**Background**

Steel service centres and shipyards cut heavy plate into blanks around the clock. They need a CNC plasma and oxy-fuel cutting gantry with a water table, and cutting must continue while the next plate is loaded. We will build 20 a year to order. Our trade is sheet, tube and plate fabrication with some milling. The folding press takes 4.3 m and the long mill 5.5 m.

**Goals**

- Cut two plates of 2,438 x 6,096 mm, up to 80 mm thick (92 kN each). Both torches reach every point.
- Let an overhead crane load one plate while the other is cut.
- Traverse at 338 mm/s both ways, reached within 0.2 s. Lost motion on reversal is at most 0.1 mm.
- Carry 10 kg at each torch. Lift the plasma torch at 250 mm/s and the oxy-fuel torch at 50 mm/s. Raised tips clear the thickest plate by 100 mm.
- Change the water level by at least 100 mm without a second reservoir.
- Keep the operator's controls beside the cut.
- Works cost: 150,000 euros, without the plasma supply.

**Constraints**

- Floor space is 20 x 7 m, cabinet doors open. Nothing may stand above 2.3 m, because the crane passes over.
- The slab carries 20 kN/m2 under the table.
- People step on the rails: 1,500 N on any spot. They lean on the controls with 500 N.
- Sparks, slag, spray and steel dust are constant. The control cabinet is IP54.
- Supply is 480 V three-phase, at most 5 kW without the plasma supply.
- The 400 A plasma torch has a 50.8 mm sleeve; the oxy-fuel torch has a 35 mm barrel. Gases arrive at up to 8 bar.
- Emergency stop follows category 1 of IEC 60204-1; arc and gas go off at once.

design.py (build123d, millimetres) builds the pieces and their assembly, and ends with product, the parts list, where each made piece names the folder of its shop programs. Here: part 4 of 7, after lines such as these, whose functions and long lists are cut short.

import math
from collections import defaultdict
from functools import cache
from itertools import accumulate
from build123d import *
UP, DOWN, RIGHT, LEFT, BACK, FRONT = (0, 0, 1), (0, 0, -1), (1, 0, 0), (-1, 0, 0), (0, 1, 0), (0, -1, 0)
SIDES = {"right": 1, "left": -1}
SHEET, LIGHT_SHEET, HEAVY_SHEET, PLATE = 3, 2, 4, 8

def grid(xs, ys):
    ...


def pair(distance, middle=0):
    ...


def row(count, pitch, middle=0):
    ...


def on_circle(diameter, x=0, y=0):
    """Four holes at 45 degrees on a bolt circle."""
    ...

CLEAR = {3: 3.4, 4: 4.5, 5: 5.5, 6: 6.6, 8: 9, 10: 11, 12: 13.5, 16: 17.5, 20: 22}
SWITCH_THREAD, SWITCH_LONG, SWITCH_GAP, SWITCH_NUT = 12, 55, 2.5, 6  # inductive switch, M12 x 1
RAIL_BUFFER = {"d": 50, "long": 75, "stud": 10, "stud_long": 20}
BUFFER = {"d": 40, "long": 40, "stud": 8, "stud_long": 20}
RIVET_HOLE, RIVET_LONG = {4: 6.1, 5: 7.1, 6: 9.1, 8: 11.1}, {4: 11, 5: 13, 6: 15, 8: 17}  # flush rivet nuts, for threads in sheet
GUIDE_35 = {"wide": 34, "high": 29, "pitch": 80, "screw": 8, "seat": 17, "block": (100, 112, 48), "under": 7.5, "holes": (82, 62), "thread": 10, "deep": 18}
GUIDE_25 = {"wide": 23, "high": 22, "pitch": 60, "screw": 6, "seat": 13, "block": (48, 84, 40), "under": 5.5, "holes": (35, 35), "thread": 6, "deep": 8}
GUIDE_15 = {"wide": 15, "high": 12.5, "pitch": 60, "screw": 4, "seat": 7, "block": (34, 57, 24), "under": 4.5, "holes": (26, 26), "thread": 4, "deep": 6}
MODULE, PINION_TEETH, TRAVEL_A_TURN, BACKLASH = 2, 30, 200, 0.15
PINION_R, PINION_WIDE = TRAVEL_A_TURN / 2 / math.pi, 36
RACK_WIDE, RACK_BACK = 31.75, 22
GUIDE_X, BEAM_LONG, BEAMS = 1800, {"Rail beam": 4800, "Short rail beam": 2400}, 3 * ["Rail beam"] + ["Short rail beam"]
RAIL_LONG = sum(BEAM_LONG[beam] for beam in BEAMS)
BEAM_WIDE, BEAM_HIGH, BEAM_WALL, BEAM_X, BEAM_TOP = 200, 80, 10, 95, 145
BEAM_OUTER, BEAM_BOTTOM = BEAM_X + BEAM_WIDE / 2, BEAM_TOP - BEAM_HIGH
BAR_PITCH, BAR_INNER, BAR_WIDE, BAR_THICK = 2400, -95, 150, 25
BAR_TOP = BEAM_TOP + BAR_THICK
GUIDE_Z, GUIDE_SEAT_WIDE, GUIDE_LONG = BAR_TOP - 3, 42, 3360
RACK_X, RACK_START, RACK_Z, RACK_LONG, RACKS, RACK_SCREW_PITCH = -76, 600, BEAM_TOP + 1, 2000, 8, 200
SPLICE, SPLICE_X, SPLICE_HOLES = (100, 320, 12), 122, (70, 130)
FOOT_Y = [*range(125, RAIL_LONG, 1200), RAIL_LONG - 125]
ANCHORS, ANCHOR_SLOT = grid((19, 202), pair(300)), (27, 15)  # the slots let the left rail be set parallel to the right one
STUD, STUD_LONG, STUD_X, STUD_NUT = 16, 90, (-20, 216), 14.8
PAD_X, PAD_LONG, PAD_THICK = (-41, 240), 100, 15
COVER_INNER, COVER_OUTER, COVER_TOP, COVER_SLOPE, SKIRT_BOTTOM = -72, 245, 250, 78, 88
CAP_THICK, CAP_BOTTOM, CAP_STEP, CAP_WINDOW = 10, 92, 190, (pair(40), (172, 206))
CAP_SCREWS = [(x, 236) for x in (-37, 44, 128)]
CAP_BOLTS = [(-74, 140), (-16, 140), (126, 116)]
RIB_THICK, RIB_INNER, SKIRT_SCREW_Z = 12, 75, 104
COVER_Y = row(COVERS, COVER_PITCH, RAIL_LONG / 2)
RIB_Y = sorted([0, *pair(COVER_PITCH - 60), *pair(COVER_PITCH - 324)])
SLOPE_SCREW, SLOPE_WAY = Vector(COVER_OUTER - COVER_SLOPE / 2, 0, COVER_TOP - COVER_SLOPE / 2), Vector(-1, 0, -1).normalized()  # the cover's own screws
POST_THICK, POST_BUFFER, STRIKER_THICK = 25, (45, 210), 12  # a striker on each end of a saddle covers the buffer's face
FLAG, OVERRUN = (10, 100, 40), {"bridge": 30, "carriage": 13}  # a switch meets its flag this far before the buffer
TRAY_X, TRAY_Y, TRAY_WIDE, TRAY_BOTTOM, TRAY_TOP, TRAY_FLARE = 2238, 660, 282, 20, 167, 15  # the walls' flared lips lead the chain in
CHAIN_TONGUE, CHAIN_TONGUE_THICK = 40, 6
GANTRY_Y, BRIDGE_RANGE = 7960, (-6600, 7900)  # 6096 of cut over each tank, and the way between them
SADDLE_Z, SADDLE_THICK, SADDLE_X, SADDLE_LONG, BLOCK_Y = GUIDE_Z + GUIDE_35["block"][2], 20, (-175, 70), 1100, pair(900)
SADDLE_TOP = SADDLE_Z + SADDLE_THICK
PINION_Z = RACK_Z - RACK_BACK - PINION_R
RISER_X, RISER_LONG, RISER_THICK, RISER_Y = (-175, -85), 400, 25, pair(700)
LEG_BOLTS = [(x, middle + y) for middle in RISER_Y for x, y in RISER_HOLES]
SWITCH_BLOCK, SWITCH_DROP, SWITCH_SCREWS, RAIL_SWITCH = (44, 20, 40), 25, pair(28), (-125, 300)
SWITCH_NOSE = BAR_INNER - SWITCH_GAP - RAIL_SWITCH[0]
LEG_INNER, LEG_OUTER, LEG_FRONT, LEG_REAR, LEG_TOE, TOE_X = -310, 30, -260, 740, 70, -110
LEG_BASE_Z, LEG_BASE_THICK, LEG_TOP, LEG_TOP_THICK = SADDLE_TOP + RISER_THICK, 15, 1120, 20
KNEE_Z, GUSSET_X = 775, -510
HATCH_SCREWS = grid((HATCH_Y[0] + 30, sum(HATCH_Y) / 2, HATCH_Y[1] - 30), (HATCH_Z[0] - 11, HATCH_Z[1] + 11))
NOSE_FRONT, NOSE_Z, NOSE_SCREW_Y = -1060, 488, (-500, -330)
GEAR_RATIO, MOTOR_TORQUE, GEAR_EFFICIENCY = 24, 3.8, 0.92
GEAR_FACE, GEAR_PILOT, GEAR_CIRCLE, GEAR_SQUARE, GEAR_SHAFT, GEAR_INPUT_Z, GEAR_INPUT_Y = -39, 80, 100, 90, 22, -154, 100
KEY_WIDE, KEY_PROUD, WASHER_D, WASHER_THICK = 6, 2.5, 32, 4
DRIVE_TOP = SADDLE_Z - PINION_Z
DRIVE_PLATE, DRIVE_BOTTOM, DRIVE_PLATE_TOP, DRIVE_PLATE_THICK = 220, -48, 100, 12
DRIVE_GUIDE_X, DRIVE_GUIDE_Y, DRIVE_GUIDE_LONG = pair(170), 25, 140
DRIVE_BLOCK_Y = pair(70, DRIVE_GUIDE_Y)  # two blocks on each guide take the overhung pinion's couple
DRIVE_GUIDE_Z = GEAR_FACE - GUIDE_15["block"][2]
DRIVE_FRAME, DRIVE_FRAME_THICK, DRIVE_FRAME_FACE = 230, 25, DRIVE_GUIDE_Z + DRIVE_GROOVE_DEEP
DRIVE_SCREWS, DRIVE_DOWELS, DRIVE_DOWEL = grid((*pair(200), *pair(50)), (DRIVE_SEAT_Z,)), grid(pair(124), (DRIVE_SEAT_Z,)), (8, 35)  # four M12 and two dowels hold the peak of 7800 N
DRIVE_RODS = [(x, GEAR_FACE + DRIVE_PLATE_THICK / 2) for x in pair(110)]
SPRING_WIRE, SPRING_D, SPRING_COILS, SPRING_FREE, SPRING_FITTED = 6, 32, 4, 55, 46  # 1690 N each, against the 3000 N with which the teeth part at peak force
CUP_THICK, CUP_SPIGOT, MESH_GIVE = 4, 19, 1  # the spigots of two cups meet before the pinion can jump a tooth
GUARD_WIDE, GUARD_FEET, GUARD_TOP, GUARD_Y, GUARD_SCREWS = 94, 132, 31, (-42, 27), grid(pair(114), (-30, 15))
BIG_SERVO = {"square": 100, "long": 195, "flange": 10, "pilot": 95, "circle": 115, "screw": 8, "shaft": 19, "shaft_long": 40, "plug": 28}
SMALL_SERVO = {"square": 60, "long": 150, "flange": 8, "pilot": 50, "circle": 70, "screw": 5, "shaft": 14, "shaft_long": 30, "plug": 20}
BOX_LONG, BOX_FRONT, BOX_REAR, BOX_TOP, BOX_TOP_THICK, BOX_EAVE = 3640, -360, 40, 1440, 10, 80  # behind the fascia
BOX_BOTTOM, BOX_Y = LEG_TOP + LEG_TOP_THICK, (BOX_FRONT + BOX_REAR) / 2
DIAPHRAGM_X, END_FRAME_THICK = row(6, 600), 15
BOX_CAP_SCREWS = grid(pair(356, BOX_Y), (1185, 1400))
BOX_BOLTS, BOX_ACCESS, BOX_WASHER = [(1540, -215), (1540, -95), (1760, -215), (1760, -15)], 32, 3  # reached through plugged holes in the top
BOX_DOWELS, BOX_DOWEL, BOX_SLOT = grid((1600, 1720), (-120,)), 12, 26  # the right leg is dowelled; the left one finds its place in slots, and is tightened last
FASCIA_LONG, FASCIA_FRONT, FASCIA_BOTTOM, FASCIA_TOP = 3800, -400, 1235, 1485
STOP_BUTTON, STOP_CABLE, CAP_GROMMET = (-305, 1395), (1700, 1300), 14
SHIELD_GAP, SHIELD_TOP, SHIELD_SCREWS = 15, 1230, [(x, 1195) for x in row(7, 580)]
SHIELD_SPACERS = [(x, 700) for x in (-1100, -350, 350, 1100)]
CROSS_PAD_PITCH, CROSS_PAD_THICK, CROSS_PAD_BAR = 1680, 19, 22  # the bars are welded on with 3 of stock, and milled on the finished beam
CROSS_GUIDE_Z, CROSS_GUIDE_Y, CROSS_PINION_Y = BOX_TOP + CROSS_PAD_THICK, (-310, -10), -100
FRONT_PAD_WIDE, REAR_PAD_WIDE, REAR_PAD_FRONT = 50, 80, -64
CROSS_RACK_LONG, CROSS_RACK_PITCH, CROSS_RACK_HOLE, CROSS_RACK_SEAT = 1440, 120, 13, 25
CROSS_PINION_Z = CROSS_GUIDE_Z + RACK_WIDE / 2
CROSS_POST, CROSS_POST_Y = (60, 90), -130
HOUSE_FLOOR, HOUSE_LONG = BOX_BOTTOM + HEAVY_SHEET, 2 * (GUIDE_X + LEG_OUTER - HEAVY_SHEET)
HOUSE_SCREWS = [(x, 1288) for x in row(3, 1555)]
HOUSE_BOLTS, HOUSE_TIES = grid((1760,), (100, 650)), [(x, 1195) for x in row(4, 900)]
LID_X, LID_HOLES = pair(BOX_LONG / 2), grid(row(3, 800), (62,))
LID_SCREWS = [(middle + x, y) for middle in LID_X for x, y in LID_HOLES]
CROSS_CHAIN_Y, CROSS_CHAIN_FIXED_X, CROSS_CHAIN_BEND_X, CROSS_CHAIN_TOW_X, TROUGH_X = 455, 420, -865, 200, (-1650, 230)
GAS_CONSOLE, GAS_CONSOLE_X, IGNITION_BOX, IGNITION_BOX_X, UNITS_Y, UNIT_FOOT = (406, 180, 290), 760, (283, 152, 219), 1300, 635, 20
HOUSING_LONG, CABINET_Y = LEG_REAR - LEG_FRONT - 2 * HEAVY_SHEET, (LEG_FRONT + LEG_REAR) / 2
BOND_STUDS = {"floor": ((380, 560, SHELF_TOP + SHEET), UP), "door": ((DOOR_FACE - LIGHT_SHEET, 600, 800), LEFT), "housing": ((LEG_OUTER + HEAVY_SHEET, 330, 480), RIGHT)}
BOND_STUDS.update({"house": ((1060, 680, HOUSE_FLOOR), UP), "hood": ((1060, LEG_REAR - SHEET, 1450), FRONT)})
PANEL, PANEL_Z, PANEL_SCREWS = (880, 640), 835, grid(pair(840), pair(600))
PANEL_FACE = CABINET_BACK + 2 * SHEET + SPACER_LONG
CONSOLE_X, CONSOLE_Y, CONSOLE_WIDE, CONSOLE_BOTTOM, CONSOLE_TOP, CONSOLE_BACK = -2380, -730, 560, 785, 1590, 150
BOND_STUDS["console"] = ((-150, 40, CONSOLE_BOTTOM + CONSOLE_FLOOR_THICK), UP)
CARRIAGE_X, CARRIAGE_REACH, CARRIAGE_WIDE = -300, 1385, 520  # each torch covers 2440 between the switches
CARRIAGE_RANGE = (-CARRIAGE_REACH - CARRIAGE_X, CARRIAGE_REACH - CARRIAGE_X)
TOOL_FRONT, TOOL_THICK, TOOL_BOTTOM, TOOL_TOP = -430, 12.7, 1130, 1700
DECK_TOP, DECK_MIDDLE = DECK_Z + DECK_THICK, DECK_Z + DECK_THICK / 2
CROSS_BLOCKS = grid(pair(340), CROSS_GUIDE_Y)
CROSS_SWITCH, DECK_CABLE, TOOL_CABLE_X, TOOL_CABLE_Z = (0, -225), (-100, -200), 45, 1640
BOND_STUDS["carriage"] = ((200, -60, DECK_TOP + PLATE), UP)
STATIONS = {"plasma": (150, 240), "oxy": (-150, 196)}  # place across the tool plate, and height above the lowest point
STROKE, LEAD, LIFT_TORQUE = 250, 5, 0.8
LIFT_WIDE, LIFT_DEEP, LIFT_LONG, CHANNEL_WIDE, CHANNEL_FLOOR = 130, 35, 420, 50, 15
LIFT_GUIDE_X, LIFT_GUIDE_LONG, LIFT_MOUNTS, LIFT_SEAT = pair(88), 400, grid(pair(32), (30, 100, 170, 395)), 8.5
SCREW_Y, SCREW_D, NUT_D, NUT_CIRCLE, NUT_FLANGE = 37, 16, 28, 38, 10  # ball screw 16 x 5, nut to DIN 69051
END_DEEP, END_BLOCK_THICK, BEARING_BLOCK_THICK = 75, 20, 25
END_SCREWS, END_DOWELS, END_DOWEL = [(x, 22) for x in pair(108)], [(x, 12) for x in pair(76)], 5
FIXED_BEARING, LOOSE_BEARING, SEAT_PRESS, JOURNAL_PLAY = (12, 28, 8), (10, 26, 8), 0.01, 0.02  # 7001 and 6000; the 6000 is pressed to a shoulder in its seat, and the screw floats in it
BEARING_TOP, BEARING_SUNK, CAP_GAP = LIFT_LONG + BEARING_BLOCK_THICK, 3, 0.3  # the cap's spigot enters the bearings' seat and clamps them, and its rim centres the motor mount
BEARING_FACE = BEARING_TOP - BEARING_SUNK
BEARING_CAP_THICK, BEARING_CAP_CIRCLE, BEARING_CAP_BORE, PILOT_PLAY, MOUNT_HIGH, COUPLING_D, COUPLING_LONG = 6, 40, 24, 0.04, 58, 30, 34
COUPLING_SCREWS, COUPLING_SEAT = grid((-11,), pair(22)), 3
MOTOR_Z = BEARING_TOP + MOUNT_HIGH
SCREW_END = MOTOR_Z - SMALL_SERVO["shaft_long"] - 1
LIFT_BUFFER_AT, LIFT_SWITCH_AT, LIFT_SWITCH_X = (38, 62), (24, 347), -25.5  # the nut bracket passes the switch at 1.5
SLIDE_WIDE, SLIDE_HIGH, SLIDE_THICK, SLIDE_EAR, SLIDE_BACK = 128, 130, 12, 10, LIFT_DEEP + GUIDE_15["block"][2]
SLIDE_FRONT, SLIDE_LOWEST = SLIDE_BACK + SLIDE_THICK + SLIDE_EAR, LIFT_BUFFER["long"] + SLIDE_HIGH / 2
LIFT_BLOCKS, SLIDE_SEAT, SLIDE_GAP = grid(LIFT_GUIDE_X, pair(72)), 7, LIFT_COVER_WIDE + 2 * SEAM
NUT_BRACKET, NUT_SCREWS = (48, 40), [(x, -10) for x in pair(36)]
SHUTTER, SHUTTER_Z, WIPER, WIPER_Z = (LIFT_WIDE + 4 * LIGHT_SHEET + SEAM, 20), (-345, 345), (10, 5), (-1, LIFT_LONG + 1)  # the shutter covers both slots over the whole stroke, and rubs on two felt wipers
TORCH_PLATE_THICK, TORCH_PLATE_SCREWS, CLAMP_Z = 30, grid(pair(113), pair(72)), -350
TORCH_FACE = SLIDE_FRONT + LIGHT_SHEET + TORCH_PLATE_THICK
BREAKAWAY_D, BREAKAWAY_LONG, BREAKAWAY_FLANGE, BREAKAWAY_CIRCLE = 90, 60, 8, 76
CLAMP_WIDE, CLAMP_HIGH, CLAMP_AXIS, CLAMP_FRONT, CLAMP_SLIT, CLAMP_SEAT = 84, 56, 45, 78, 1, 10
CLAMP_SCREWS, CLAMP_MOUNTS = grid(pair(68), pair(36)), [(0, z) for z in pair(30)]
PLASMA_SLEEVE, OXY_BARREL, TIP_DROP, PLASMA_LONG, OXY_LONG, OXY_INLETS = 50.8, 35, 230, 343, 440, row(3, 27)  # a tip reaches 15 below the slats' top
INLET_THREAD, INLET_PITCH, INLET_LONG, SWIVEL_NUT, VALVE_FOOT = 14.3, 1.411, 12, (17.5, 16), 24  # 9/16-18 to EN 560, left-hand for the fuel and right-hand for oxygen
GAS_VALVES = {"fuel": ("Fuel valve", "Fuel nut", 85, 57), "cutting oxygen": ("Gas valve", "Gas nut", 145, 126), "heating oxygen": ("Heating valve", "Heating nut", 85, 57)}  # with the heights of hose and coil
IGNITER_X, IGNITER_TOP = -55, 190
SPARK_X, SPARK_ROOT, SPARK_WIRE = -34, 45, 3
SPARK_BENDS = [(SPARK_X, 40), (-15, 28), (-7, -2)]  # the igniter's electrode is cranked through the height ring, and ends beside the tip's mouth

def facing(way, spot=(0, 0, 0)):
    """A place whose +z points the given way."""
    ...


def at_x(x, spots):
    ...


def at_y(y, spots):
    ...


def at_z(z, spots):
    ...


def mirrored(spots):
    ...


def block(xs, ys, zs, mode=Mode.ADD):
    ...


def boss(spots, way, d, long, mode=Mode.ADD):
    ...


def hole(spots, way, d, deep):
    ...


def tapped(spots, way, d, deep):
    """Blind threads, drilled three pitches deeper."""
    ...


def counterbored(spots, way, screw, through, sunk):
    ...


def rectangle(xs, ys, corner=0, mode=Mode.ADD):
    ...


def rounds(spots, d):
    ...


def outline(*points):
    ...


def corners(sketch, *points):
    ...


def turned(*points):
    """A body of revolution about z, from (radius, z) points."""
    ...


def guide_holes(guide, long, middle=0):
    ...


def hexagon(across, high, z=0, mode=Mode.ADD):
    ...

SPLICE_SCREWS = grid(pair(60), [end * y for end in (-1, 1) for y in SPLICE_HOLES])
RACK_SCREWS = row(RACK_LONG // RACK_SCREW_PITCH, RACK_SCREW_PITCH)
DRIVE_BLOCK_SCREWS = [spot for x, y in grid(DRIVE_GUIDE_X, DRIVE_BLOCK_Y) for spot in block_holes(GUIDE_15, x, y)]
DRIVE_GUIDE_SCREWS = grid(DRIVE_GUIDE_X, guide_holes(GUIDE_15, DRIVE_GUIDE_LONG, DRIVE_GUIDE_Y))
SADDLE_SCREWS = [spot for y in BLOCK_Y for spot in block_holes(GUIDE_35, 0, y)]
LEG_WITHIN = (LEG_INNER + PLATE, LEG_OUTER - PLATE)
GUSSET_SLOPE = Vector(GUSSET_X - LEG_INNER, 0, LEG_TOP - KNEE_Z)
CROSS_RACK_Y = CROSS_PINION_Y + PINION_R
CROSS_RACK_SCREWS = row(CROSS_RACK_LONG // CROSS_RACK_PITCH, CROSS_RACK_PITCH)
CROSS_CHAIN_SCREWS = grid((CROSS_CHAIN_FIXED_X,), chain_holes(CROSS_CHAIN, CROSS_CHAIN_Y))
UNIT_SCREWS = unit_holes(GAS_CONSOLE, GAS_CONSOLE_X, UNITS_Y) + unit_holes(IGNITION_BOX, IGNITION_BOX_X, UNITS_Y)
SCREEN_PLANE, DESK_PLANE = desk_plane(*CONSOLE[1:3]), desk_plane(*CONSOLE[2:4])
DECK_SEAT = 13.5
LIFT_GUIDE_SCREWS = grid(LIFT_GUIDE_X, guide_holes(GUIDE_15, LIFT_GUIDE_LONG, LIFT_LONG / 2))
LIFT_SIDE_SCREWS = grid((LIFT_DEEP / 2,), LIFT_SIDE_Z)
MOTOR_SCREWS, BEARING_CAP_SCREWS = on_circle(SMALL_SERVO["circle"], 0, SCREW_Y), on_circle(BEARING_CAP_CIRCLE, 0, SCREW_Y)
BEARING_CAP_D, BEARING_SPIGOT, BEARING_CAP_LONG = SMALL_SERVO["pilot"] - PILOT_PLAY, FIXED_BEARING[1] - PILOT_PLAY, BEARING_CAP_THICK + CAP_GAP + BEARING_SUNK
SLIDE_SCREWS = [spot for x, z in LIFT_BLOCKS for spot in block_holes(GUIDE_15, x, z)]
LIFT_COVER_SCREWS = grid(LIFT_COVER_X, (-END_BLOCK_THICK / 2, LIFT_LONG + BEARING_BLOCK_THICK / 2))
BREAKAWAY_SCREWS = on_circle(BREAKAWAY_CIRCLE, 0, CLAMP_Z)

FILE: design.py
def make_torch_plate():
    """20 N at the torch's tip bend it by 0.04."""
    half = [(SLIDE_WIDE / 2, 50), (SLIDE_WIDE / 2, -60), (50, -160), (50, CLAMP_Z - 30), (30, CLAMP_Z - 50)]
    with BuildPart() as part:
        with BuildSketch(Plane.XZ) as sketch:
            outline(*half, *[(-x, z) for x, z in reversed(half)])
            fillet(corners(sketch, *mirrored(half[2:3])), 100)
            rounds(TORCH_PLATE_SCREWS, CLEAR[6])
        extrude(amount=TORCH_PLATE_THICK, dir=BACK)
        tapped(at_y(TORCH_PLATE_THICK, BREAKAWAY_SCREWS), FRONT, 6, 15)
    return part.part


def make_collision_sensor():
    with BuildPart() as part:
        boss([(0, 0, 0)], BACK, BREAKAWAY_D, BREAKAWAY_FLANGE)
        boss([(0, 0, 0)], BACK, 62, BREAKAWAY_LONG - 20)
        boss([(0, 0, 0)], BACK, 44, BREAKAWAY_LONG)
        boss([(0, BREAKAWAY_LONG, 0)], FRONT, 56, 12)
        boss([(0, 24, 0)], UP, 12, 44)
        hole(at_y(0, on_circle(BREAKAWAY_CIRCLE)), BACK, CLEAR[6], BREAKAWAY_FLANGE)
        hole(at_y(BREAKAWAY_LONG, CLAMP_MOUNTS), FRONT, 6, 12)
    return part.part


def clamp_body(barrel):
    face = CLAMP_AXIS - CLAMP_SLIT / 2
    with BuildPart() as part:
        with BuildSketch():
            rectangle(pair(CLAMP_WIDE), (0, face))
            rounds([(0, CLAMP_AXIS)], barrel)
        extrude(amount=CLAMP_HIGH / 2, both=True)
        tapped(at_y(face, CLAMP_SCREWS), FRONT, 6, 14)
        counterbored(at_y(face, CLAMP_MOUNTS), FRONT, 6, face, face - CLAMP_SEAT)
    return part.part


def clamp_cap(barrel):
    with BuildPart() as part:
        with BuildSketch():
            rectangle(pair(CLAMP_WIDE), (CLAMP_AXIS + CLAMP_SLIT / 2, CLAMP_FRONT))
            rounds([(0, CLAMP_AXIS)], barrel)
        extrude(amount=CLAMP_HIGH / 2, both=True)
        hole(at_y(CLAMP_FRONT, CLAMP_SCREWS), FRONT, CLEAR[6], CLAMP_FRONT)
    return part.part


def make_plasma_clamp():
    return clamp_body(PLASMA_SLEEVE)


def make_plasma_clamp_cap():
    return clamp_cap(PLASMA_SLEEVE)


def make_oxy_clamp():
    return clamp_body(OXY_BARREL)


def make_oxy_clamp_cap():
    return clamp_cap(OXY_BARREL)


# The plasma torch and its consumables stand on the tip of the shield

def make_torch_sleeve():
    return turned((22, 165), (PLASMA_SLEEVE / 2, 165), (PLASMA_SLEEVE / 2, PLASMA_LONG), (22, PLASMA_LONG))


def make_torch_receptacle():
    return turned((0, 125), (28.5, 125), (28.5, 160), (PLASMA_SLEEVE / 2, 165), (18, 165), (18, 200), (0, 200))

def make_torch_body():
    return turned((2.5, 100), (4, 100), (4, 72), (5.5, 72), (5.5, 58), (17, 58), (17, 66), (21, 66), (21, 76), (25, 76), (25, 125), (2.5, 125))


def make_water_tube():
    return turned((1.8, 19), (2.5, 19), (2.5, 112), (1.8, 112))


def make_electrode():
    return turned((0, 12), (4, 12), (5.5, 15), (5.5, 72), (3.5, 72), (3.5, 16), (0, 16))


def make_swirl_ring():
    return turned((5.5, 45), (11, 45), (11, 58), (5.5, 58))


def make_nozzle():
    return turned((1.4, 4), (4, 4), (11, 18), (11, 38), (13, 38), (13, 45), (8, 45), (8, 18), (4, 10), (1.4, 9))


def make_retaining_cap():
    return turned((11, 34), (20, 34), (20, 66), (17, 66), (17, 38), (11, 38))


def make_torch_shield():
    return turned((2.2, 0), (5, 0), (16, 16), (16, 20), (19, 20), (19, 34), (14, 34), (14, 17), (4, 2), (2.2, 2))


def make_shield_cap():
    return turned((16, 16), (19, 16), (25, 30), (25, 76), (21, 76), (21, 30), (19, 20), (16, 20))


def make_oxy_torch():
    with BuildPart() as part:
        add(turned((0, 55), (13, 55), (13, 80), (OXY_BARREL / 2, 85), (OXY_BARREL / 2, OXY_LONG - 40), (0, OXY_LONG - 40)))
        block(pair(82), pair(OXY_BARREL), (OXY_LONG - 40, OXY_LONG))
        boss(at_y(0, grid(OXY_INLETS, (OXY_LONG - 22,))), BACK, 9, 36)
        boss(at_y(36, grid(OXY_INLETS, (OXY_LONG - 22,))), BACK, 24, 10)
        boss(at_z(OXY_LONG, grid(OXY_INLETS, (0,))), UP, INLET_THREAD, INLET_LONG)
    return part.part


def make_cutting_tip():
    return turned((0.8, 0), (3.5, 0), (7, 25), (7, 55), (0.8, 55))


def torch_valve(d, long, coil, coil_z):
    """A solenoid valve with its flashback arrestor; a swivel nut draws the collar of its nipple onto the torch, so the body needn't turn."""
    foot, collar = VALVE_FOOT, INLET_LONG + 3
    with BuildPart() as part:
        add(turned((0, INLET_LONG), (6, INLET_LONG), (6, collar), (4.5, collar), (4.5, foot), (d / 2, foot), (d / 2, foot + long - 25), (5, foot + long - 19), (5, foot + long), (0, foot + long)))
        boss([(0, 0, foot + coil_z - coil / 2)], BACK, coil, coil + 20)
    return part.part


def make_heating_valve():
    return torch_valve(22, GAS_VALVES["heating oxygen"][2], 30, GAS_VALVES["heating oxygen"][3])


def make_fuel_valve():
    return torch_valve(22, GAS_VALVES["fuel"][2], 30, GAS_VALVES["fuel"][3])


def make_gas_valve():
    """For the cutting oxygen."""
    return torch_valve(20, GAS_VALVES["cutting oxygen"][2], 36, GAS_VALVES["cutting oxygen"][3])


def make_swivel_nut():
    across, high = SWIVEL_NUT
    with BuildPart() as part:
        hexagon(across, high, 2)
        hole([(0, 0, 0)], UP, INLET_THREAD, INLET_LONG + 3)
        hole([(0, 0, 0)], UP, 9.1, VALVE_FOOT)
    return part.part


def make_fuel_nut():
    """The groove marks its left-hand thread."""
    with BuildPart() as part:
        add(make_swivel_nut())
        add(turned((9, 9), (12, 9), (12, 11), (9, 11)), mode=Mode.SUBTRACT)
    return part.part


def make_igniter():
    """A spark unit on a clip round the barrel; its electrode lights the flame, and then senses it."""
    with BuildPart() as part:
        add(turned((OXY_BARREL / 2, 160), (24, 160), (24, 180), (OXY_BARREL / 2, 180)))
        block((IGNITER_X - 8, -21), pair(26), (150, IGNITER_TOP))
        boss([(SPARK_X, 0, SPARK_ROOT)], UP, 10, 110)
        with BuildLine(Plane.XZ):
            FilletPolyline((SPARK_X, SPARK_ROOT), *SPARK_BENDS, radius=2 * SPARK_WIRE)
        with BuildSketch(Plane.XY.offset(SPARK_ROOT)):
            with Locations((SPARK_X, 0)):
                Circle(SPARK_WIRE / 2)
        sweep()
    return part.part


def make_height_ring():
    """The capacitive ring, on a rod from a clip round the barrel."""
    with BuildPart() as part:
        add(turned((24, 15), (36, 15), (36, 19), (24, 19)))
        boss([(0, 30, 15)], UP, 6, 100)
        add(turned((OXY_BARREL / 2, 105), (24, 105), (24, 125), (OXY_BARREL / 2, 125)))
        block(pair(18), (21, 40), (105, 150))
    return part.part


# ---- Where every copy stands, in the order of assembly; each screw on a rail or on a moving link is set with threadlocker

places, bodies, joins, order, mounted, stops = defaultdict(list), defaultdict(list), [], [], [], []
joints, couples, drives, springs, tools, motor_plugs, passages = [], [], [], [], [], {}, {}


def by(way, far):
    return Vector(way) * far


def listed(vector):
    return [round(v, 4) for v in vector]


def join(kind, first, second):
    """Joins copies in pairs; a single copy is joined to each of the others."""
    if len(first) == 1 or len(second) == 1:
        joins.extend([a, b, kind] for a in first for b in second)
    else:
        joins.extend([a, b, kind] for a, b in zip(first, second))


class Bench:
    """A datum to which pieces are fitted. With a name it is a group, built aside; with side -1 it is the left twin."""

    def __init__(self, datum, body="frame", name=None, side=1, steps=None):
        self.datum, self.body, self.name, self.side = datum, body, name, side
        self.steps = [] if name else order if steps is None else steps
        self.about_y, self.about_z = Rot(0, 180 * (side < 0), 0), Rot(0, 0, 180 * (side < 0))

    def aside(self, name):
        return Bench(self.datum, self.body, name, self.side)

    def at(self, place, body=None):
        return Bench(self.datum * place, body or self.body, steps=self.steps)

    def local(self, spot):
        spot = Vector(spot)
        return Vector(self.side * spot.X, spot.Y, spot.Z)

    def point(self, spot):
        return (self.datum * Pos(self.local(spot))).position

    def points(self, *spots):
        return [self.point(spot) for spot in spots]

    def way(self, way):
        return self.point(way) - self.datum.position

    def step(self, copies, *moves):
        moves = [self.way(move) for move in moves]
        how = {"path": [listed(move) for move in moves]} if len(moves) > 1 else {"from": listed(moves[0].normalized()), "travel": round(moves[0].length)} if moves else {}
        self.steps.append({"put": copies, **how})

    def copies(self, piece, spots=((0, 0, 0),), turn=Location(), body=None):
        names = []
        for spot in spots:
            places[piece].append(self.datum * Pos(self.local(spot)) * turn)
            names.append(f"{piece}-{len(places[piece])}")
        bodies[body or self.body].extend(names)
        return names

    def fit(self, piece, spots, *moves, turn=Location(), body=None):
        names = self.copies(piece, spots, turn, body)
        self.step(names, *moves)
        return names

    def each(self, piece, spots, *moves, turn=Location()):
        """Copies that butt on each other, one after the other."""
        return [name for spot in spots for name in self.fit(piece, [spot], *moves, turn=turn)]

    def insert(self, piece, spots, way, far, *moves, body=None):
        """Pieces that go in the given way, with their own -z ahead."""
        return self.fit(piece, spots, by(way, -far), *moves, turn=facing(-self.local(way)), body=body)

    def screw(self, d, long, spots, way, *moves, kind="Screw", body=None):
        return self.insert(f"{kind} M{d}x{long}", spots, way, long + 3, *moves, body=body)

    def button(self, d, long, spots, way, body=None):
        return self.screw(d, long, spots, way, kind="Button screw", body=body)

    def rivet_nuts(self, sheet, d, spots, way):
        join("crimp", sheet, self.insert(f"Rivet nut M{d}", spots, way, RIVET_LONG[d] + 3))

    def line(self, piece, spot, way):
        """Pushes a grommet or an edge strip into its hole."""
        self.insert(piece, [spot], way, 15)

    def take(self, group, *moves):
        order.append({"group": group.name, "steps": group.steps})
        self.step(["@" + group.name], *moves)


ORIGIN = [(0, 0, 0)]
site = Bench(Pos(0, 0, 0))
tray = site.at(Pos(TRAY_X, 0, 0))
bridge = Bench(Pos(0, GANTRY_Y, 0), "bridge")
carriage = Bench(Pos(CARRIAGE_X, GANTRY_Y, 0), "carriage")
rails = {name: Bench(Pos(side * GUIDE_X, 0, 0), side=side) for name, side in SIDES.items()}
trucks = {name: Bench(Pos(side * GUIDE_X, GANTRY_Y, 0), "bridge", side=side) for name, side in SIDES.items()}
panel = Bench(trucks["right"].datum * facing(RIGHT, (PANEL_FACE, CABINET_Y, PANEL_Z)), "bridge", "mounting panel")
console = Bench(Pos(CONSOLE_X, GANTRY_Y + CONSOLE_Y, 0), "bridge", "console")
screen, desk = console.at(SCREEN_PLANE.location), console.at(DESK_PLANE.location)
lifters = {name: Bench(carriage.datum * Pos(x, TOOL_FRONT, TOOL_BOTTOM) * Rot(0, 0, 180), "carriage", name + " lifter") for name, (x, _) in STATIONS.items()}


def along(ys, x=0, z=0):
    return [(x, y, z) for y in ys]


def across(xs, y=0, z=0):
    return [(x, y, z) for x in xs]


def beneath(lengths, pitch, ends):
    """Those of a row of butted lengths on which two ends lie."""
    return [lengths[k] for k in sorted({int(end // pitch) for end in ends})]


def add_joint(name, kind, on, moves, at, axis, **more):
    joints.append({"name": name, "type": kind, "on": on, "moves": moves, "at": listed(at), "axis": listed(axis), **more})


def lay_rail(name):
    """Feet, beams, racks, guides and blocks of one rail; gives its buffers and the rack over the pinion."""
    rail = rails[name]
    turn, beam_ends, pad_z = rail.about_z, [0, *accumulate(BEAM_LONG[beam] for beam in BEAMS)], BEAM_BOTTOM - PAD_THICK
    studs = grid(STUD_X, FOOT_Y)
    ends = [GANTRY_Y + travel + way * (SADDLE_LONG / 2 + STRIKER_THICK) for travel, way in zip(BRIDGE_RANGE, (-1, 1))]
    posts = [end + way * (RAIL_BUFFER["long"] + POST_THICK / 2) for end, way in zip(ends, (-1, 1))]
    flags = [GANTRY_Y + travel + rail.side * RAIL_SWITCH[1] + way * (FLAG[1] // 2 - OVERRUN["bridge"]) for travel, way in zip(BRIDGE_RANGE, (-1, 1))]
    mounted.extend(rail.fit("Foot plate", along(FOOT_Y), by(UP, 50), turn=turn))
    mounted.extend(rail.fit("Rail anchor", [(x, foot + y, 0) for foot in FOOT_Y for x, y in ANCHORS], by(UP, 40)))
    rail.fit("Levelling stud", at_z(STUD_LONG, studs), by(UP, 30))
    rail.fit("Levelling nut", at_z(pad_z - STUD_NUT, studs), by(UP, 70))
    for k, (piece, start, stop) in enumerate(zip(BEAMS, beam_ends, beam_ends[1:])):
        weld, middle = rail.aside(f"{name} rail beam {k + 1}"), (start + stop) / 2

        def on_it(ys):
            return [y for y in ys if start < y < stop]

        beam = weld.fit(piece, [(BEAM_X, middle, BEAM_TOP - BEAM_HIGH / 2)], turn=turn)
        bars = weld.fit("Guide bar", along(row((stop - start) // BAR_PITCH, BAR_PITCH, middle), z=BEAM_TOP), by(UP, 40), turn=turn)
        join("weld", beam, bars)
        join("weld", beam, weld.fit("Levelling pad", along(on_it(FOOT_Y), z=pad_z), by(DOWN, 40), turn=turn))
        join("weld", beam, weld.fit("Cover rib", along(on_it([cover + y for cover in COVER_Y for y in RIB_Y])), by(RIGHT, 150), turn=turn))
        if start == 0 or stop == RAIL_LONG:
            end = start > 0
            join("weld", beam, weld.fit("End rib", along([pair(RAIL_LONG + RIB_THICK, RAIL_LONG / 2)[end]]), by((FRONT, BACK)[end], 40), turn=turn))
            join("weld", beam, weld.fit("Stop post", along([posts[end]]), by(UP, 100), turn=turn))
            join("weld", [bars[(flags[end] - start) // BAR_PITCH]], weld.fit("Switch flag", along([flags[end]], BAR_INNER + FLAG[0] / 2, BAR_TOP), by(UP, 50)))
        rail.take(weld, by(UP, 120))
    rail.fit("Levelling nut", at_z(BEAM_BOTTOM, grid(STUD_X[:1], FOOT_Y)), by(UP, 30), by(LEFT, 100))
    rail.fit("Levelling nut", at_z(BEAM_BOTTOM, grid(STUD_X[1:], FOOT_Y)), by(UP, 200))
    splices = beam_ends[1:-1]
    rail.fit("Splice plate", along(splices, SPLICE_X, BEAM_TOP), by(UP, 3), by(BACK, 360), by(UP, 120))
    rail.screw(10, 25, [(SPLICE_X + x, middle + y, BEAM_TOP + SPLICE[2]) for middle in splices for x, y in SPLICE_SCREWS], DOWN)
    rack_y = row(RACKS, RACK_LONG, RACK_START + RACKS * RACK_LONG / 2)
    racks = rail.each("Rail rack", along(rack_y, RACK_X, RACK_Z - RACK_BACK), by(DOWN, 30), by(LEFT, 60), turn=turn * facing(RIGHT))
    rail.screw(8, 35, along([middle + y for middle in rack_y for y in RACK_SCREWS], RACK_X, BAR_TOP), DOWN)
    for middle in sorted(row(RAIL_LONG // GUIDE_LONG, GUIDE_LONG, RAIL_LONG / 2), key=lambda y: abs(y - GANTRY_Y)):
        rail.fit("Rail guide", along([middle], z=GUIDE_Z), by(UP, 100))
        rail.screw(8, 30, along(guide_holes(GUIDE_35, GUIDE_LONG, middle), z=GUIDE_Z + GUIDE_35["seat"]), DOWN)
        if abs(middle - GANTRY_Y) < GUIDE_LONG / 2:
            for y in reversed(BLOCK_Y):
                rail.fit("Rail block", along([GANTRY_Y + y], z=GUIDE_Z), by(FRONT, GANTRY_Y + y - middle + GUIDE_LONG / 2 + 70), by(UP, 80), body="bridge")
    buffers = [rail.insert("Rail buffer", [(POST_BUFFER[0], end + way[1] * RAIL_BUFFER["long"], POST_BUFFER[1])], way, 25)[0] for end, way in zip(ends, (FRONT, BACK))]
    return buffers, racks[(GANTRY_Y - RACK_START) // RACK_LONG]


def plug_of(motor, size):
    """The last straight of a motor's cable, up to its plug."""
    return [motor.point((size["square"] / 2 + size["plug"] + out, 0, 0.86 * size["long"])) for out in (70, 0)]


def fit_switch(bench):
    """An inductive switch in its block, under a plate; it looks along +y."""
    bench.fit("Switch block", ORIGIN, by(DOWN, 30))
    bench.insert("Limit switch", [(0, SWITCH_NOSE, -SWITCH_DROP)], BACK, 45)
    bench.insert("Thin nut", [(0, -SWITCH_BLOCK[1] / 2, -SWITCH_DROP)], BACK, 25)
    bench.screw(6, 25, at_z(DECK_SEAT, grid(SWITCH_SCREWS, (0,))), DOWN)


def fit_drive(name, bench, place, slide, travel_way, rack_copy, *moves):
    """Builds one drive aside, lifts it into mesh and loads its springs."""
    pinion_body, rotor_body = name + " pinion", name + " rotor"
    seat = bench.at(place)
    unit = seat.aside(name + " drive")
    frame = unit.fit("Drive frame", [(0, 0, DRIVE_FRAME_FACE)])
    unit.fit("Drive guide", across(DRIVE_GUIDE_X, DRIVE_GUIDE_Y, DRIVE_GUIDE_Z), by(UP, 30))
    unit.screw(4, 16, at_z(DRIVE_GUIDE_Z + GUIDE_15["seat"], DRIVE_GUIDE_SCREWS), DOWN)
    for y in reversed(DRIVE_BLOCK_Y):
        unit.fit("Small block", across(DRIVE_GUIDE_X, y, DRIVE_GUIDE_Z), by(FRONT, y + 100))
    unit.fit("Drive plate", [(0, 0, GEAR_FACE)], by(UP, 30))
    unit.screw(4, 16, at_z(GEAR_FACE + DRIVE_PLATE_THICK, DRIVE_BLOCK_SCREWS), DOWN)
    motor_face, backward = [(0, GEAR_INPUT_Y, GEAR_INPUT_Z)], facing(BACK)
    output, hub = unit.copies("Gearhead output", body=pinion_body), unit.copies("Gearhead input", motor_face, backward, rotor_body)
    unit.step(unit.copies("Gearhead") + output + hub, by(DOWN, 110))
    unit.screw(6, 25, at_z(GEAR_FACE + DRIVE_PLATE_THICK, on_circle(GEAR_CIRCLE)), DOWN)
    motor, rotor = unit.copies("Axis motor", motor_face, backward), unit.copies("Axis rotor", motor_face, backward, rotor_body)
    unit.step(motor + rotor, by(BACK, 60))
    unit.screw(8, 25, at_y(GEAR_INPUT_Y + BIG_SERVO["flange"], on_circle(BIG_SERVO["circle"], 0, GEAR_INPUT_Z)), FRONT)
    pinion = unit.fit("Pinion", ORIGIN, by(UP, 45), body=pinion_body)
    unit.fit("Pinion washer", [(0, 0, PINION_WIDE / 2)], by(UP, 10), body=pinion_body)
    unit.button(8, 20, [(0, 0, PINION_WIDE / 2 + WASHER_THICK)], DOWN, body=pinion_body)
    unit.fit("Pinion guard", ORIGIN, by(UP, 70))
    unit.button(4, 10, at_z(GEAR_FACE + DRIVE_PLATE_THICK + LIGHT_SHEET, GUARD_SCREWS), DOWN)
    seat.take(unit, *moves)
    motor_plugs[name] = plug_of(seat.at(Pos(motor_face[0]) * backward), BIG_SERVO)
    top = DRIVE_TOP + SADDLE_THICK
    join("press", frame, seat.insert("Drive dowel", at_y(DRIVE_TOP - DRIVE_DOWEL[1] / 2, DRIVE_DOWELS), FRONT, DRIVE_DOWEL[1] + 10))
    seat.screw(12, 40, at_y(top, DRIVE_SCREWS), FRONT)
    seat.insert("Spring cup", at_y(top, DRIVE_RODS), FRONT, 20)
    for copy, (x, z) in zip(seat.insert("Mesh spring", at_y(top + CUP_THICK, DRIVE_RODS), FRONT, 20), DRIVE_RODS):
        springs.append({"copy": copy, **{end: [seat.body, listed(seat.point((x, top + CUP_THICK + y, z)))] for end, y in (("from", 0), ("to", SPRING_FITTED))}})
    head = top + SPRING_FITTED + 2 * CUP_THICK
    seat.fit("Spring cup", at_y(head, DRIVE_RODS), by(BACK, 20), turn=facing(FRONT))
    seat.screw(6, 110, at_y(head, DRIVE_RODS), FRONT)  # turned home until the cups meet, then one turn back; these two have a nylon patch that keeps the setting
    add_joint(pinion_body, "hinge", seat.body, pinion_body, seat.point((0, 0, 0)), seat.way(UP))
    add_joint(rotor_body, "hinge", seat.body, rotor_body, seat.point(motor_face[0]), seat.way(BACK))
    couples.append({"follows": pinion_body, "drive": slide, "ratio": round(seat.way(RIGHT).dot(Vector(travel_way))) * 360 / TRAVEL_A_TURN, "between": pinion + [rack_copy], "unit": True})
    couples.append({"follows": rotor_body, "drive": pinion_body, "ratio": GEAR_RATIO, "between": hub + output, "unit": True})
    force = round(MOTOR_TORQUE * GEAR_RATIO * GEAR_EFFICIENCY / PINION_R * 1000, -2)
    drives.append({"joint": slide, "by": motor + rotor, "rated": force, "peak": 3 * force, "speed": 338})


def weld_leg(name):
    weld = trucks[name].aside(name + " leg")
    base = weld.fit("Leg base", [(0, 0, LEG_BASE_Z + LEG_BASE_THICK / 2)], turn=weld.about_y)
    inner = weld.fit("Leg inner", [(LEG_INNER + PLATE / 2, 0, 0)], by(LEFT, 50))
    outer = weld.fit(name.title() + " leg outer", [(LEG_OUTER - PLATE / 2, 0, 0)], by(RIGHT, 50))
    front = weld.fit("Leg front", along([LEG_FRONT + PLATE / 2]), by(UP, 20), by(FRONT, 400), turn=weld.about_z)
    rear = weld.fit("Leg rear", along([LEG_REAR - PLATE / 2]), by(BACK, 50), turn=weld.about_z)
    gusset = weld.fit("Leg gusset", along([BOX_REAR - PLATE / 2]), by(LEFT, 50), turn=weld.about_z)
    inward = Vector(GUSSET_SLOPE.Z, 0, -GUSSET_SLOPE.X).normalized()
    slope = weld.fit("Gusset plate", [Vector(LEG_INNER, 0, KNEE_Z) + GUSSET_SLOPE / 2 + inward * PLATE / 2], inward * -50,
                     turn=Rot(0, math.degrees(math.atan2(-GUSSET_SLOPE.Z, weld.side * GUSSET_SLOPE.X)), 0))
    top = weld.fit("Leg top", [(0, 0, LEG_TOP + LEG_TOP_THICK / 2)], by(UP, 50), turn=weld.about_y)
    for plate, others in ((base, inner + outer + front + rear), (front, inner + outer + slope), (rear, inner + outer), (gusset, inner + slope), (top, inner + outer + front + rear + gusset)):
        join("weld", plate, others)
    return weld, top


def fit_truck(name, buffers, rack_copy):
    truck = trucks[name]
    saddle = truck.aside(name + " saddle")
    plate = saddle.fit("Saddle", [(0, 0, SADDLE_Z)], turn=truck.about_z)
    strikers = [saddle.fit("Striker", [(POST_BUFFER[0], y, POST_BUFFER[1])], by(way, 30))[0] for y, way in zip(pair(SADDLE_LONG + STRIKER_THICK), (FRONT, BACK))]
    join("weld", plate, strikers)
    fit_switch(saddle.at(truck.about_z * Pos(*RAIL_SWITCH, SADDLE_Z) * Rot(0, 0, -90)))
    truck.take(saddle, by(UP, 100))
    truck.screw(10, 25, at_z(SADDLE_TOP - 10.5, SADDLE_SCREWS), DOWN)
    if name == "right":
        stops.extend({"joint": "bridge", "at": at, "between": [striker, copy]} for at, striker, copy in zip(BRIDGE_RANGE, strikers, buffers))
    fit_drive(name, truck, truck.about_z * facing(RIGHT, (RACK_X, 0, PINION_Z)), "bridge", BACK, rack_copy, by(FRONT, 8), by(DOWN, 150))
    truck.fit("Riser", along(RISER_Y, z=SADDLE_TOP), by(UP, 30), turn=truck.about_z)
    leg, top = weld_leg(name)
    truck.take(leg, by(UP, 360))
    truck.insert("Screw M12x55", at_z(LEG_BASE_Z + LEG_BASE_THICK, LEG_BOLTS), DOWN, BOX_BOTTOM - SADDLE_Z + 10)
    truck.fit("Leg hatch", [(LEG_INNER - SHEET / 2, 0, 0)], by(LEFT, 30))
    truck.button(6, 12, at_x(LEG_INNER - SHEET, HATCH_SCREWS), RIGHT)
    nose = truck.aside(name + " nose")
    skin = nose.fit(name.title() + " nose", ORIGIN)
    join("weld", skin, nose.fit("Inner cheek", [(LEG_WITHIN[0] - SHEET / 2, 0, 0)], by(LEFT, 30)))
    join("weld", skin, nose.fit("Outer cheek", [(LEG_WITHIN[1] + SHEET / 2, 0, 0)], by(RIGHT, 30)))
    truck.take(nose, by(FRONT, 320))
    for x, way in zip(LEG_WITHIN, (RIGHT, LEFT)):
        truck.button(6, 12, at_x(x - way[0] * SHEET, grid(NOSE_SCREW_Y, (LEG_BASE_Z + LEG_BASE_THICK / 2,))), way)
    if name == "right":
        join("press", top, truck.fit("Box dowel", [(x - GUIDE_X, y, LEG_TOP) for x, y in BOX_DOWELS], by(UP, 40)))


def close_rail(name):
    rail = rails[name]
    ribs = [cover + y for cover in COVER_Y for y in RIB_Y]
    rail.fit("Rail cover", along(COVER_Y), by(RIGHT, 340), turn=rail.about_z)
    rail.button(6, 16, along(ribs, SLOPE_SCREW.X, SLOPE_SCREW.Z), SLOPE_WAY)
    rail.fit("Rail skirt", along(COVER_Y, COVER_OUTER - SHEET / 2), by(RIGHT, 40))
    rail.button(6, 12, along(ribs, COVER_OUTER, SKIRT_SCREW_Z), LEFT)
    for rib, way in zip(pair(RAIL_LONG + 2 * RIB_THICK, RAIL_LONG / 2), (BACK, FRONT)):
        face = rib - way[1] * CAP_THICK
        rail.fit("End cap", along([(rib + face) / 2]), by(way, -30), turn=rail.about_z)
        rail.screw(6, 20, at_y(face, CAP_SCREWS), way)
        rail.screw(10, 20, at_y(face, CAP_BOLTS), way, kind="Bolt")


def fit_panel_device(bench, head, spots, thick):
    """22 mm devices in a sheet whose outer face is z = 0."""
    bench.fit(head, at_z(0, spots), by(UP, 25))
    bench.fit("Contact block", at_z(-thick, spots), by(DOWN, 15))


def fit_box():
    """The box beam with its guides and racks; gives its buffers and the rack behind the pinion."""
    weld = bridge.aside("box beam")
    channel = weld.fit("Box channel", ORIGIN)
    join("weld", channel, weld.fit("Diaphragm", across(DIAPHRAGM_X), by(UP, 300)))
    join("weld", channel, weld.fit("Box end frame", across(pair(BOX_LONG - END_FRAME_THICK)), by(UP, 300)))
    top = weld.fit("Box top", [(0, 0, BOX_TOP - BOX_TOP_THICK)], by(UP, 30))
    join("weld", channel, top)
    join("weld", top, weld.fit("Front pad", across(pair(CROSS_PAD_PITCH), CROSS_GUIDE_Y[0], BOX_TOP), by(UP, 30)))
    join("weld", top, weld.fit("Rear pad", across(pair(CROSS_PAD_PITCH), REAR_PAD_FRONT, BOX_TOP), by(UP, 30)))
    post = CARRIAGE_REACH + CARRIAGE_WIDE / 2 + BUFFER["long"]
    join("weld", top, weld.fit("Cross stop", across(pair(2 * post + POST_THICK), CROSS_POST_Y, BOX_TOP), by(UP, 100)))
    flag_y = CROSS_SWITCH[1] + SWITCH_NOSE + SWITCH_GAP + FLAG[0] / 2
    join("weld", top, weld.fit("Switch flag", across(pair(2 * (CARRIAGE_REACH - OVERRUN["carriage"]) + FLAG[1], CROSS_SWITCH[0]), flag_y, BOX_TOP), by(UP, 50), turn=Rot(0, 0, 90)))
    fascia = weld.fit("Fascia", ORIGIN, by(FRONT, 80))
    join("weld", channel, fascia)
    for x, way in zip(pair(FASCIA_LONG - SHEET), (LEFT, RIGHT)):
        join("weld", fascia, weld.fit("Fascia end", [(x, 0, 0)], by(way, 30)))
    bridge.take(weld, by(UP, 60))
    for piece, z in (("Box washer", BOX_BOTTOM + PLATE), ("Screw M16x30", BOX_BOTTOM + PLATE + BOX_WASHER)):
        bridge.insert(piece, at_z(z, mirrored(BOX_BOLTS)), DOWN, FASCIA_TOP - LEG_TOP + 30)
    bridge.insert("Box plug", at_z(BOX_TOP, mirrored(BOX_BOLTS)), DOWN, 15)
    for side, inward in zip((-1, 1), (RIGHT, LEFT)):
        end = side * BOX_LONG / 2
        cap = bridge.aside(f"box cap {(side + 3) // 2}")
        cap.fit("Box cap", [(end + side * SHEET / 2, 0, 0)])
        cap.line("Cap grommet", (end + side * SHEET / 2, *STOP_BUTTON), inward)
        bridge.take(cap, by(inward, -20), by(BACK, 120), by(inward, -100))
        bridge.button(6, 16, at_x(end + side * SHEET, BOX_CAP_SCREWS), inward)
        fit_panel_device(bridge.at(facing(by(inward, -1), (side * FASCIA_LONG / 2, *STOP_BUTTON))), "Stop button", [(0, 0)], SHEET)
    racks = bridge.each("Cross rack", across(pair(CROSS_RACK_LONG), CROSS_RACK_Y, CROSS_PINION_Z), by(FRONT, 30), by(UP, 60), turn=Rot(0, 180, 0))
    bridge.screw(6, 35, across([middle + x for middle in pair(CROSS_RACK_LONG) for x in CROSS_RACK_SCREWS], CROSS_RACK_Y + CROSS_RACK_HOLE, CROSS_GUIDE_Z + CROSS_RACK_SEAT), DOWN)
    bridge.fit("Cross guide", along(CROSS_GUIDE_Y, z=CROSS_GUIDE_Z), by(UP, 60), turn=Rot(0, 0, 90))
    bridge.screw(6, 25, at_z(CROSS_GUIDE_Z + GUIDE_25["seat"], grid(guide_holes(GUIDE_25, 2 * CROSS_PAD_PITCH), CROSS_GUIDE_Y)), DOWN)
    for x in sorted({x for x, _ in CROSS_BLOCKS}):
        carriage.fit("Cross block", along(CROSS_GUIDE_Y, x, CROSS_GUIDE_Z), by(RIGHT, CROSS_PAD_PITCH + 60 - CARRIAGE_X - x), by(UP, 80), turn=Rot(0, 0, 90))
    return [bridge.insert("Buffer", [(way[0] * post, CROSS_POST_Y, DECK_MIDDLE)], way, 25)[0] for way in (LEFT, RIGHT)], racks[CARRIAGE_X > 0]


def fit_chain_bend(name, bench, piece, spot, turn, slide, way, travel):
    """The bend of a cable chain rolls along its trough at half the speed of the axis."""
    bench.fit(piece, [spot], by(UP, 200), turn=turn, body=name)
    add_joint(name, "slide", bench.body, name, bench.point(spot), Vector(way), range=[end / 2 for end in travel], lifts_off=True)
    couples.append({"follows": name, "drive": slide, "ratio": 0.5, "cable": True})


def weld_stud(bench, sheet, name, far=30, *moves):
    spot, way = BOND_STUDS[name]
    join("weld", sheet, bench.insert("Bond stud", [spot], by(way, -1), far, *moves))


def fit_house_floor():
    weld = bridge.aside("house floor")
    floor = weld.fit("House floor", ORIGIN)
    join("weld", floor, weld.fit("Chain trough", [(TROUGH_X[0], CROSS_CHAIN_Y, HOUSE_FLOOR)], by(UP, 200)))
    weld_stud(weld, floor, "house", 200)
    weld.rivet_nuts(floor, 6, at_z(HOUSE_FLOOR, UNIT_SCREWS + CROSS_CHAIN_SCREWS), DOWN)
    weld.rivet_nuts(floor, 6, at_z(BOX_BOTTOM, SHIELD_SPACERS), UP)
    weld.rivet_nuts(floor, 8, at_y(LEG_REAR - SHEET, HOUSE_SCREWS), FRONT)
    bridge.take(weld, by(BACK, 60), by(UP, 350))
    bridge.screw(10, 20, at_z(HOUSE_FLOOR, mirrored(HOUSE_BOLTS)), DOWN)
    bridge.screw(8, 12, at_y(BOX_REAR + HEAVY_SHEET, HOUSE_TIES), FRONT)
    bridge.fit("Spacer", at_z(BOX_BOTTOM - SHIELD_GAP, SHIELD_SPACERS), by(DOWN, 30))
    bridge.fit("Heat shield", ORIGIN, by(DOWN, 120), by(FRONT, 1050))
    bridge.button(6, 12, at_y(BOX_FRONT - SHEET, SHIELD_SCREWS), BACK)
    bridge.screw(6, 35, at_z(BOX_BOTTOM - SHIELD_GAP - SHEET, SHIELD_SPACERS), UP)
    bridge.fit("Gas console", [(GAS_CONSOLE_X, UNITS_Y, HOUSE_FLOOR)], by(UP, 200))
    bridge.fit("Ignition box", [(IGNITION_BOX_X, UNITS_Y, HOUSE_FLOOR)], by(UP, 200))
    bridge.screw(6, 20, at_z(HOUSE_FLOOR + SHEET, UNIT_SCREWS), DOWN)
    bridge.fit("Cross chain end", [(CROSS_CHAIN_FIXED_X, CROSS_CHAIN_Y, HOUSE_FLOOR)], by(UP, 200), turn=Rot(0, 0, 90))
    bridge.screw(6, 20, at_z(HOUSE_FLOOR + CHAIN_TONGUE_THICK, CROSS_CHAIN_SCREWS), DOWN)
    fit_chain_bend("cross chain", bridge, "Cross chain bend", (CROSS_CHAIN_BEND_X, CROSS_CHAIN_Y, HOUSE_FLOOR + SHEET), Rot(0, 0, 90), "carriage", RIGHT, CARRIAGE_RANGE)
    bridge.fit("Duct lid", across(LID_X), by(UP, 320))
    bridge.button(6, 12, at_z(BOX_TOP + SHEET, LID_SCREWS), DOWN)

def build_lifter(name):
    """Builds one lifter aside, screws it on from the front, and fits its torch."""
    lifter, risen = lifters[name], STATIONS[name][1]
    lift, slide_body, screw_body, height = name + " lift", name + " slide", name + " screw", SLIDE_LOWEST + risen
    upright, axis = facing(BACK) * Rot(0, 0, 180), [(0, SCREW_Y, 0)]
    base = lifter.fit("Lifter base", ORIGIN)
    lifter.fit("Lift guide", across(LIFT_GUIDE_X, LIFT_DEEP, LIFT_LONG / 2), by(BACK, 30), turn=upright)
    lifter.screw(4, 16, at_y(LIFT_DEEP + GUIDE_15["seat"], LIFT_GUIDE_SCREWS), FRONT)
    for z in sorted({z for _, z in LIFT_BLOCKS}):
        lifter.fit("Small block", across(LIFT_GUIDE_X, LIFT_DEEP, height + z), by(UP, LIFT_LONG + 40 - height - z), turn=upright, body=slide_body)
    join("press", base, lifter.fit("Lifter dowel", at_z(-8, END_DOWELS), by(DOWN, 20)) + lifter.fit("Lifter dowel", at_z(LIFT_LONG - 8, END_DOWELS), by(UP, 20)))
    spindle, flange = lifter.aside(name + " spindle"), height + NUT_BRACKET[1] / 2
    screw, ball_nut = spindle.copies("Ball screw", axis, body=screw_body), spindle.copies("Ball nut", [(0, SCREW_Y, flange)], body=slide_body)
    spindle.step(screw + ball_nut)
    spindle.fit("Nut bracket", [(0, SCREW_Y, height)], by(DOWN, height + 40), body=slide_body)
    spindle.screw(5, 20, at_z(flange + NUT_FLANGE, on_circle(NUT_CIRCLE, 0, SCREW_Y)), DOWN, body=slide_body)
    spindle.fit("Bearing block", [(0, 0, LIFT_LONG)], by(UP, 70))
    for k in (2, 1):
        spot = [(0, SCREW_Y, BEARING_FACE - k * FIXED_BEARING[2])]
        spindle.step(spindle.copies("Fixed bearing inner", spot, body=screw_body) + spindle.copies("Fixed bearing outer", spot), by(UP, 60))
    spindle.fit("Shaft nut", [(0, SCREW_Y, BEARING_FACE)], by(UP, 40), body=screw_body)
    spindle.fit("Bearing cap", [(0, SCREW_Y, BEARING_FACE + BEARING_CAP_LONG)], by(UP, 40), turn=facing(DOWN))
    spindle.screw(4, 16, at_z(BEARING_FACE + BEARING_CAP_LONG, BEARING_CAP_SCREWS), DOWN)
    coupling = spindle.fit("Coupling", [(0, SCREW_Y, SCREW_END)], by(UP, 30), body=screw_body)
    top_buffer = spindle.insert("Lift buffer", at_z(LIFT_LONG, [LIFT_BUFFER_AT]), UP, 15)
    lifter.take(spindle, by(UP, 12), by(BACK, 80))
    lifter.screw(6, 40, at_z(BEARING_TOP, END_SCREWS), DOWN)
    foot, spot = lifter.aside(name + " end block"), [(0, SCREW_Y, -LOOSE_BEARING[2] - 1)]
    end_block = foot.fit("End block", [(0, 0, -END_BLOCK_THICK)])
    inner, outer = foot.copies("Loose bearing inner", spot, body=screw_body), foot.copies("Loose bearing outer", spot)
    foot.step(inner + outer, by(UP, 20))
    join("press", outer, end_block)
    low_buffer = foot.insert("Lift buffer", at_z(0, [LIFT_BUFFER_AT]), DOWN, 15)
    lifter.take(foot, by(DOWN, 40))
    lifter.screw(6, 35, at_z(-END_BLOCK_THICK, END_SCREWS), UP)
    lifter.fit("Motor mount", [(0, SCREW_Y, MOTOR_Z - MOUNT_HIGH)], by(UP, 60))
    motor = lifter.copies("Lift motor", [(0, SCREW_Y, MOTOR_Z)], Rot(0, 0, -90))
    rotor = lifter.copies("Lift rotor", [(0, SCREW_Y, MOTOR_Z)], body=screw_body)
    lifter.step(motor + rotor, by(UP, 40))
    lifter.screw(3, 10, at_y(SCREW_Y + COUPLING_SEAT, [(x, SCREW_END + z) for x, z in COUPLING_SCREWS]), FRONT, by(BACK, 30), body=screw_body)
    join("clamp", coupling, screw + rotor)
    motor_plugs[name] = plug_of(lifter.at(Pos(0, SCREW_Y, MOTOR_Z) * Rot(0, 0, -90)), SMALL_SERVO)
    lifter.screw(5, 80, at_z(MOTOR_Z + SMALL_SERVO["flange"], MOTOR_SCREWS), DOWN)
    runner = lifter.at(Pos(0, 0, height), slide_body)
    slide = runner.fit("Slide", along([SLIDE_BACK]), by(BACK, 40))
    runner.screw(4, 12, at_y(SLIDE_BACK + SLIDE_SEAT, SLIDE_SCREWS), FRONT)
    runner.screw(6, 16, at_y(SLIDE_BACK + 5.5, NUT_SCREWS), FRONT)
    for piece, way in (("Switch side", LEFT), ("Lifter side", RIGHT)):
        lifter.fit(piece, [by(way, (LIFT_WIDE + LIGHT_SHEET) / 2)], by(way, 20))
        lifter.button(4, 8, at_x(way[0] * (LIFT_WIDE / 2 + LIGHT_SHEET), LIFT_SIDE_SCREWS), by(way, -1))
    lifter.insert("Limit switch", at_x(LIFT_SWITCH_X, [LIFT_SWITCH_AT]), RIGHT, 50)
    lifter.insert("Thin nut", at_x(-LIFT_WIDE / 2 - LIGHT_SHEET, [LIFT_SWITCH_AT]), RIGHT, 20)
    hung = Bench(lifter.datum, "carriage")
    hung.take(lifter, by(BACK, 40))
    hung.screw(6, 20, at_y(LIFT_SEAT, LIFT_MOUNTS), FRONT)
    cover = hung.fit("Lifter cover", along([END_DEEP]), by(BACK, 30))
    hung.button(4, 8, at_y(END_DEEP + LIGHT_SHEET, LIFT_COVER_SCREWS), FRONT)
    join("glue", cover, hung.fit("Felt wiper", at_y(END_DEEP + LIGHT_SHEET, grid((0,), WIPER_Z)), by(BACK, 30)))
    rider = hung.at(Pos(0, 0, height), slide_body)
    rider.fit("Lifter shutter", along([SLIDE_FRONT]), by(BACK, 40))
    rider.fit("Torch plate", along([SLIDE_FRONT + LIGHT_SHEET]), by(BACK, 30))
    rider.screw(6, 45, at_y(TORCH_FACE, TORCH_PLATE_SCREWS), FRONT)
    rider.fit("Collision sensor", [(0, TORCH_FACE, CLAMP_Z)], by(BACK, 30))
    rider.screw(6, 20, at_y(TORCH_FACE + BREAKAWAY_FLANGE, BREAKAWAY_SCREWS), FRONT)
    holder = rider.at(Pos(0, TORCH_FACE + BREAKAWAY_LONG, CLAMP_Z))
    clamp = holder.fit(name.title() + " clamp", ORIGIN, by(BACK, 30))
    holder.screw(6, 20, at_y(CLAMP_SEAT, CLAMP_MOUNTS), FRONT)
    torch = holder.at(Pos(0, CLAMP_AXIS, -TIP_DROP))
    parts = [torch.copies(piece)[0] for piece in TORCH_PARTS[name]]
    torch.step(parts, by(BACK, 80))
    cap = holder.fit(name.title() + " clamp cap", ORIGIN, by(BACK, 40))
    holder.screw(6, 45, at_y(CLAMP_FRONT, CLAMP_SCREWS), FRONT)
    join("clamp", parts[:1], clamp + cap)
    if name == "oxy":
        for (valve, swivel, *_), x in zip(GAS_VALVES.values(), OXY_INLETS):
            torch.step(torch.copies(valve, [(x, 0, OXY_LONG)]) + torch.copies(swivel, [(x, 0, OXY_LONG)]), by(UP, 20))
        clipped = torch.copies("Igniter") + torch.copies("Height ring")
        torch.step(clipped, by(DOWN, 200))  # the ring is passed over the electrode first, and both clips go up the barrel together
        join("clamp", parts[:1], clipped)
    travel = [-risen, STROKE - risen]
    add_joint(lift, "slide", "carriage", slide_body, lifter.point((0, LIFT_DEEP, height)), Vector(UP), range=travel)
    add_joint(screw_body, "hinge", "carriage", screw_body, lifter.point((0, SCREW_Y, BEARING_TOP)), Vector(UP))
    stops.extend({"joint": lift, "at": at, "between": slide + copy} for at, copy in zip(travel, (low_buffer, top_buffer)))
    couples.append({"follows": screw_body, "drive": lift, "ratio": -360 / LEAD, "between": screw + ball_nut, "unit": True})
    force = round(2 * math.pi * LIFT_TORQUE * 0.9 / LEAD * 1000, -2)
    drives.append({"joint": lift, "by": motor + rotor, "rated": force, "peak": 3 * force, "speed": {"plasma": 250, "oxy": 50}[name], "brake": True})
    tools.append({"on": parts[0], "at": listed(torch.point((0, 0, 0))), "payload_kg": 10})
    return torch
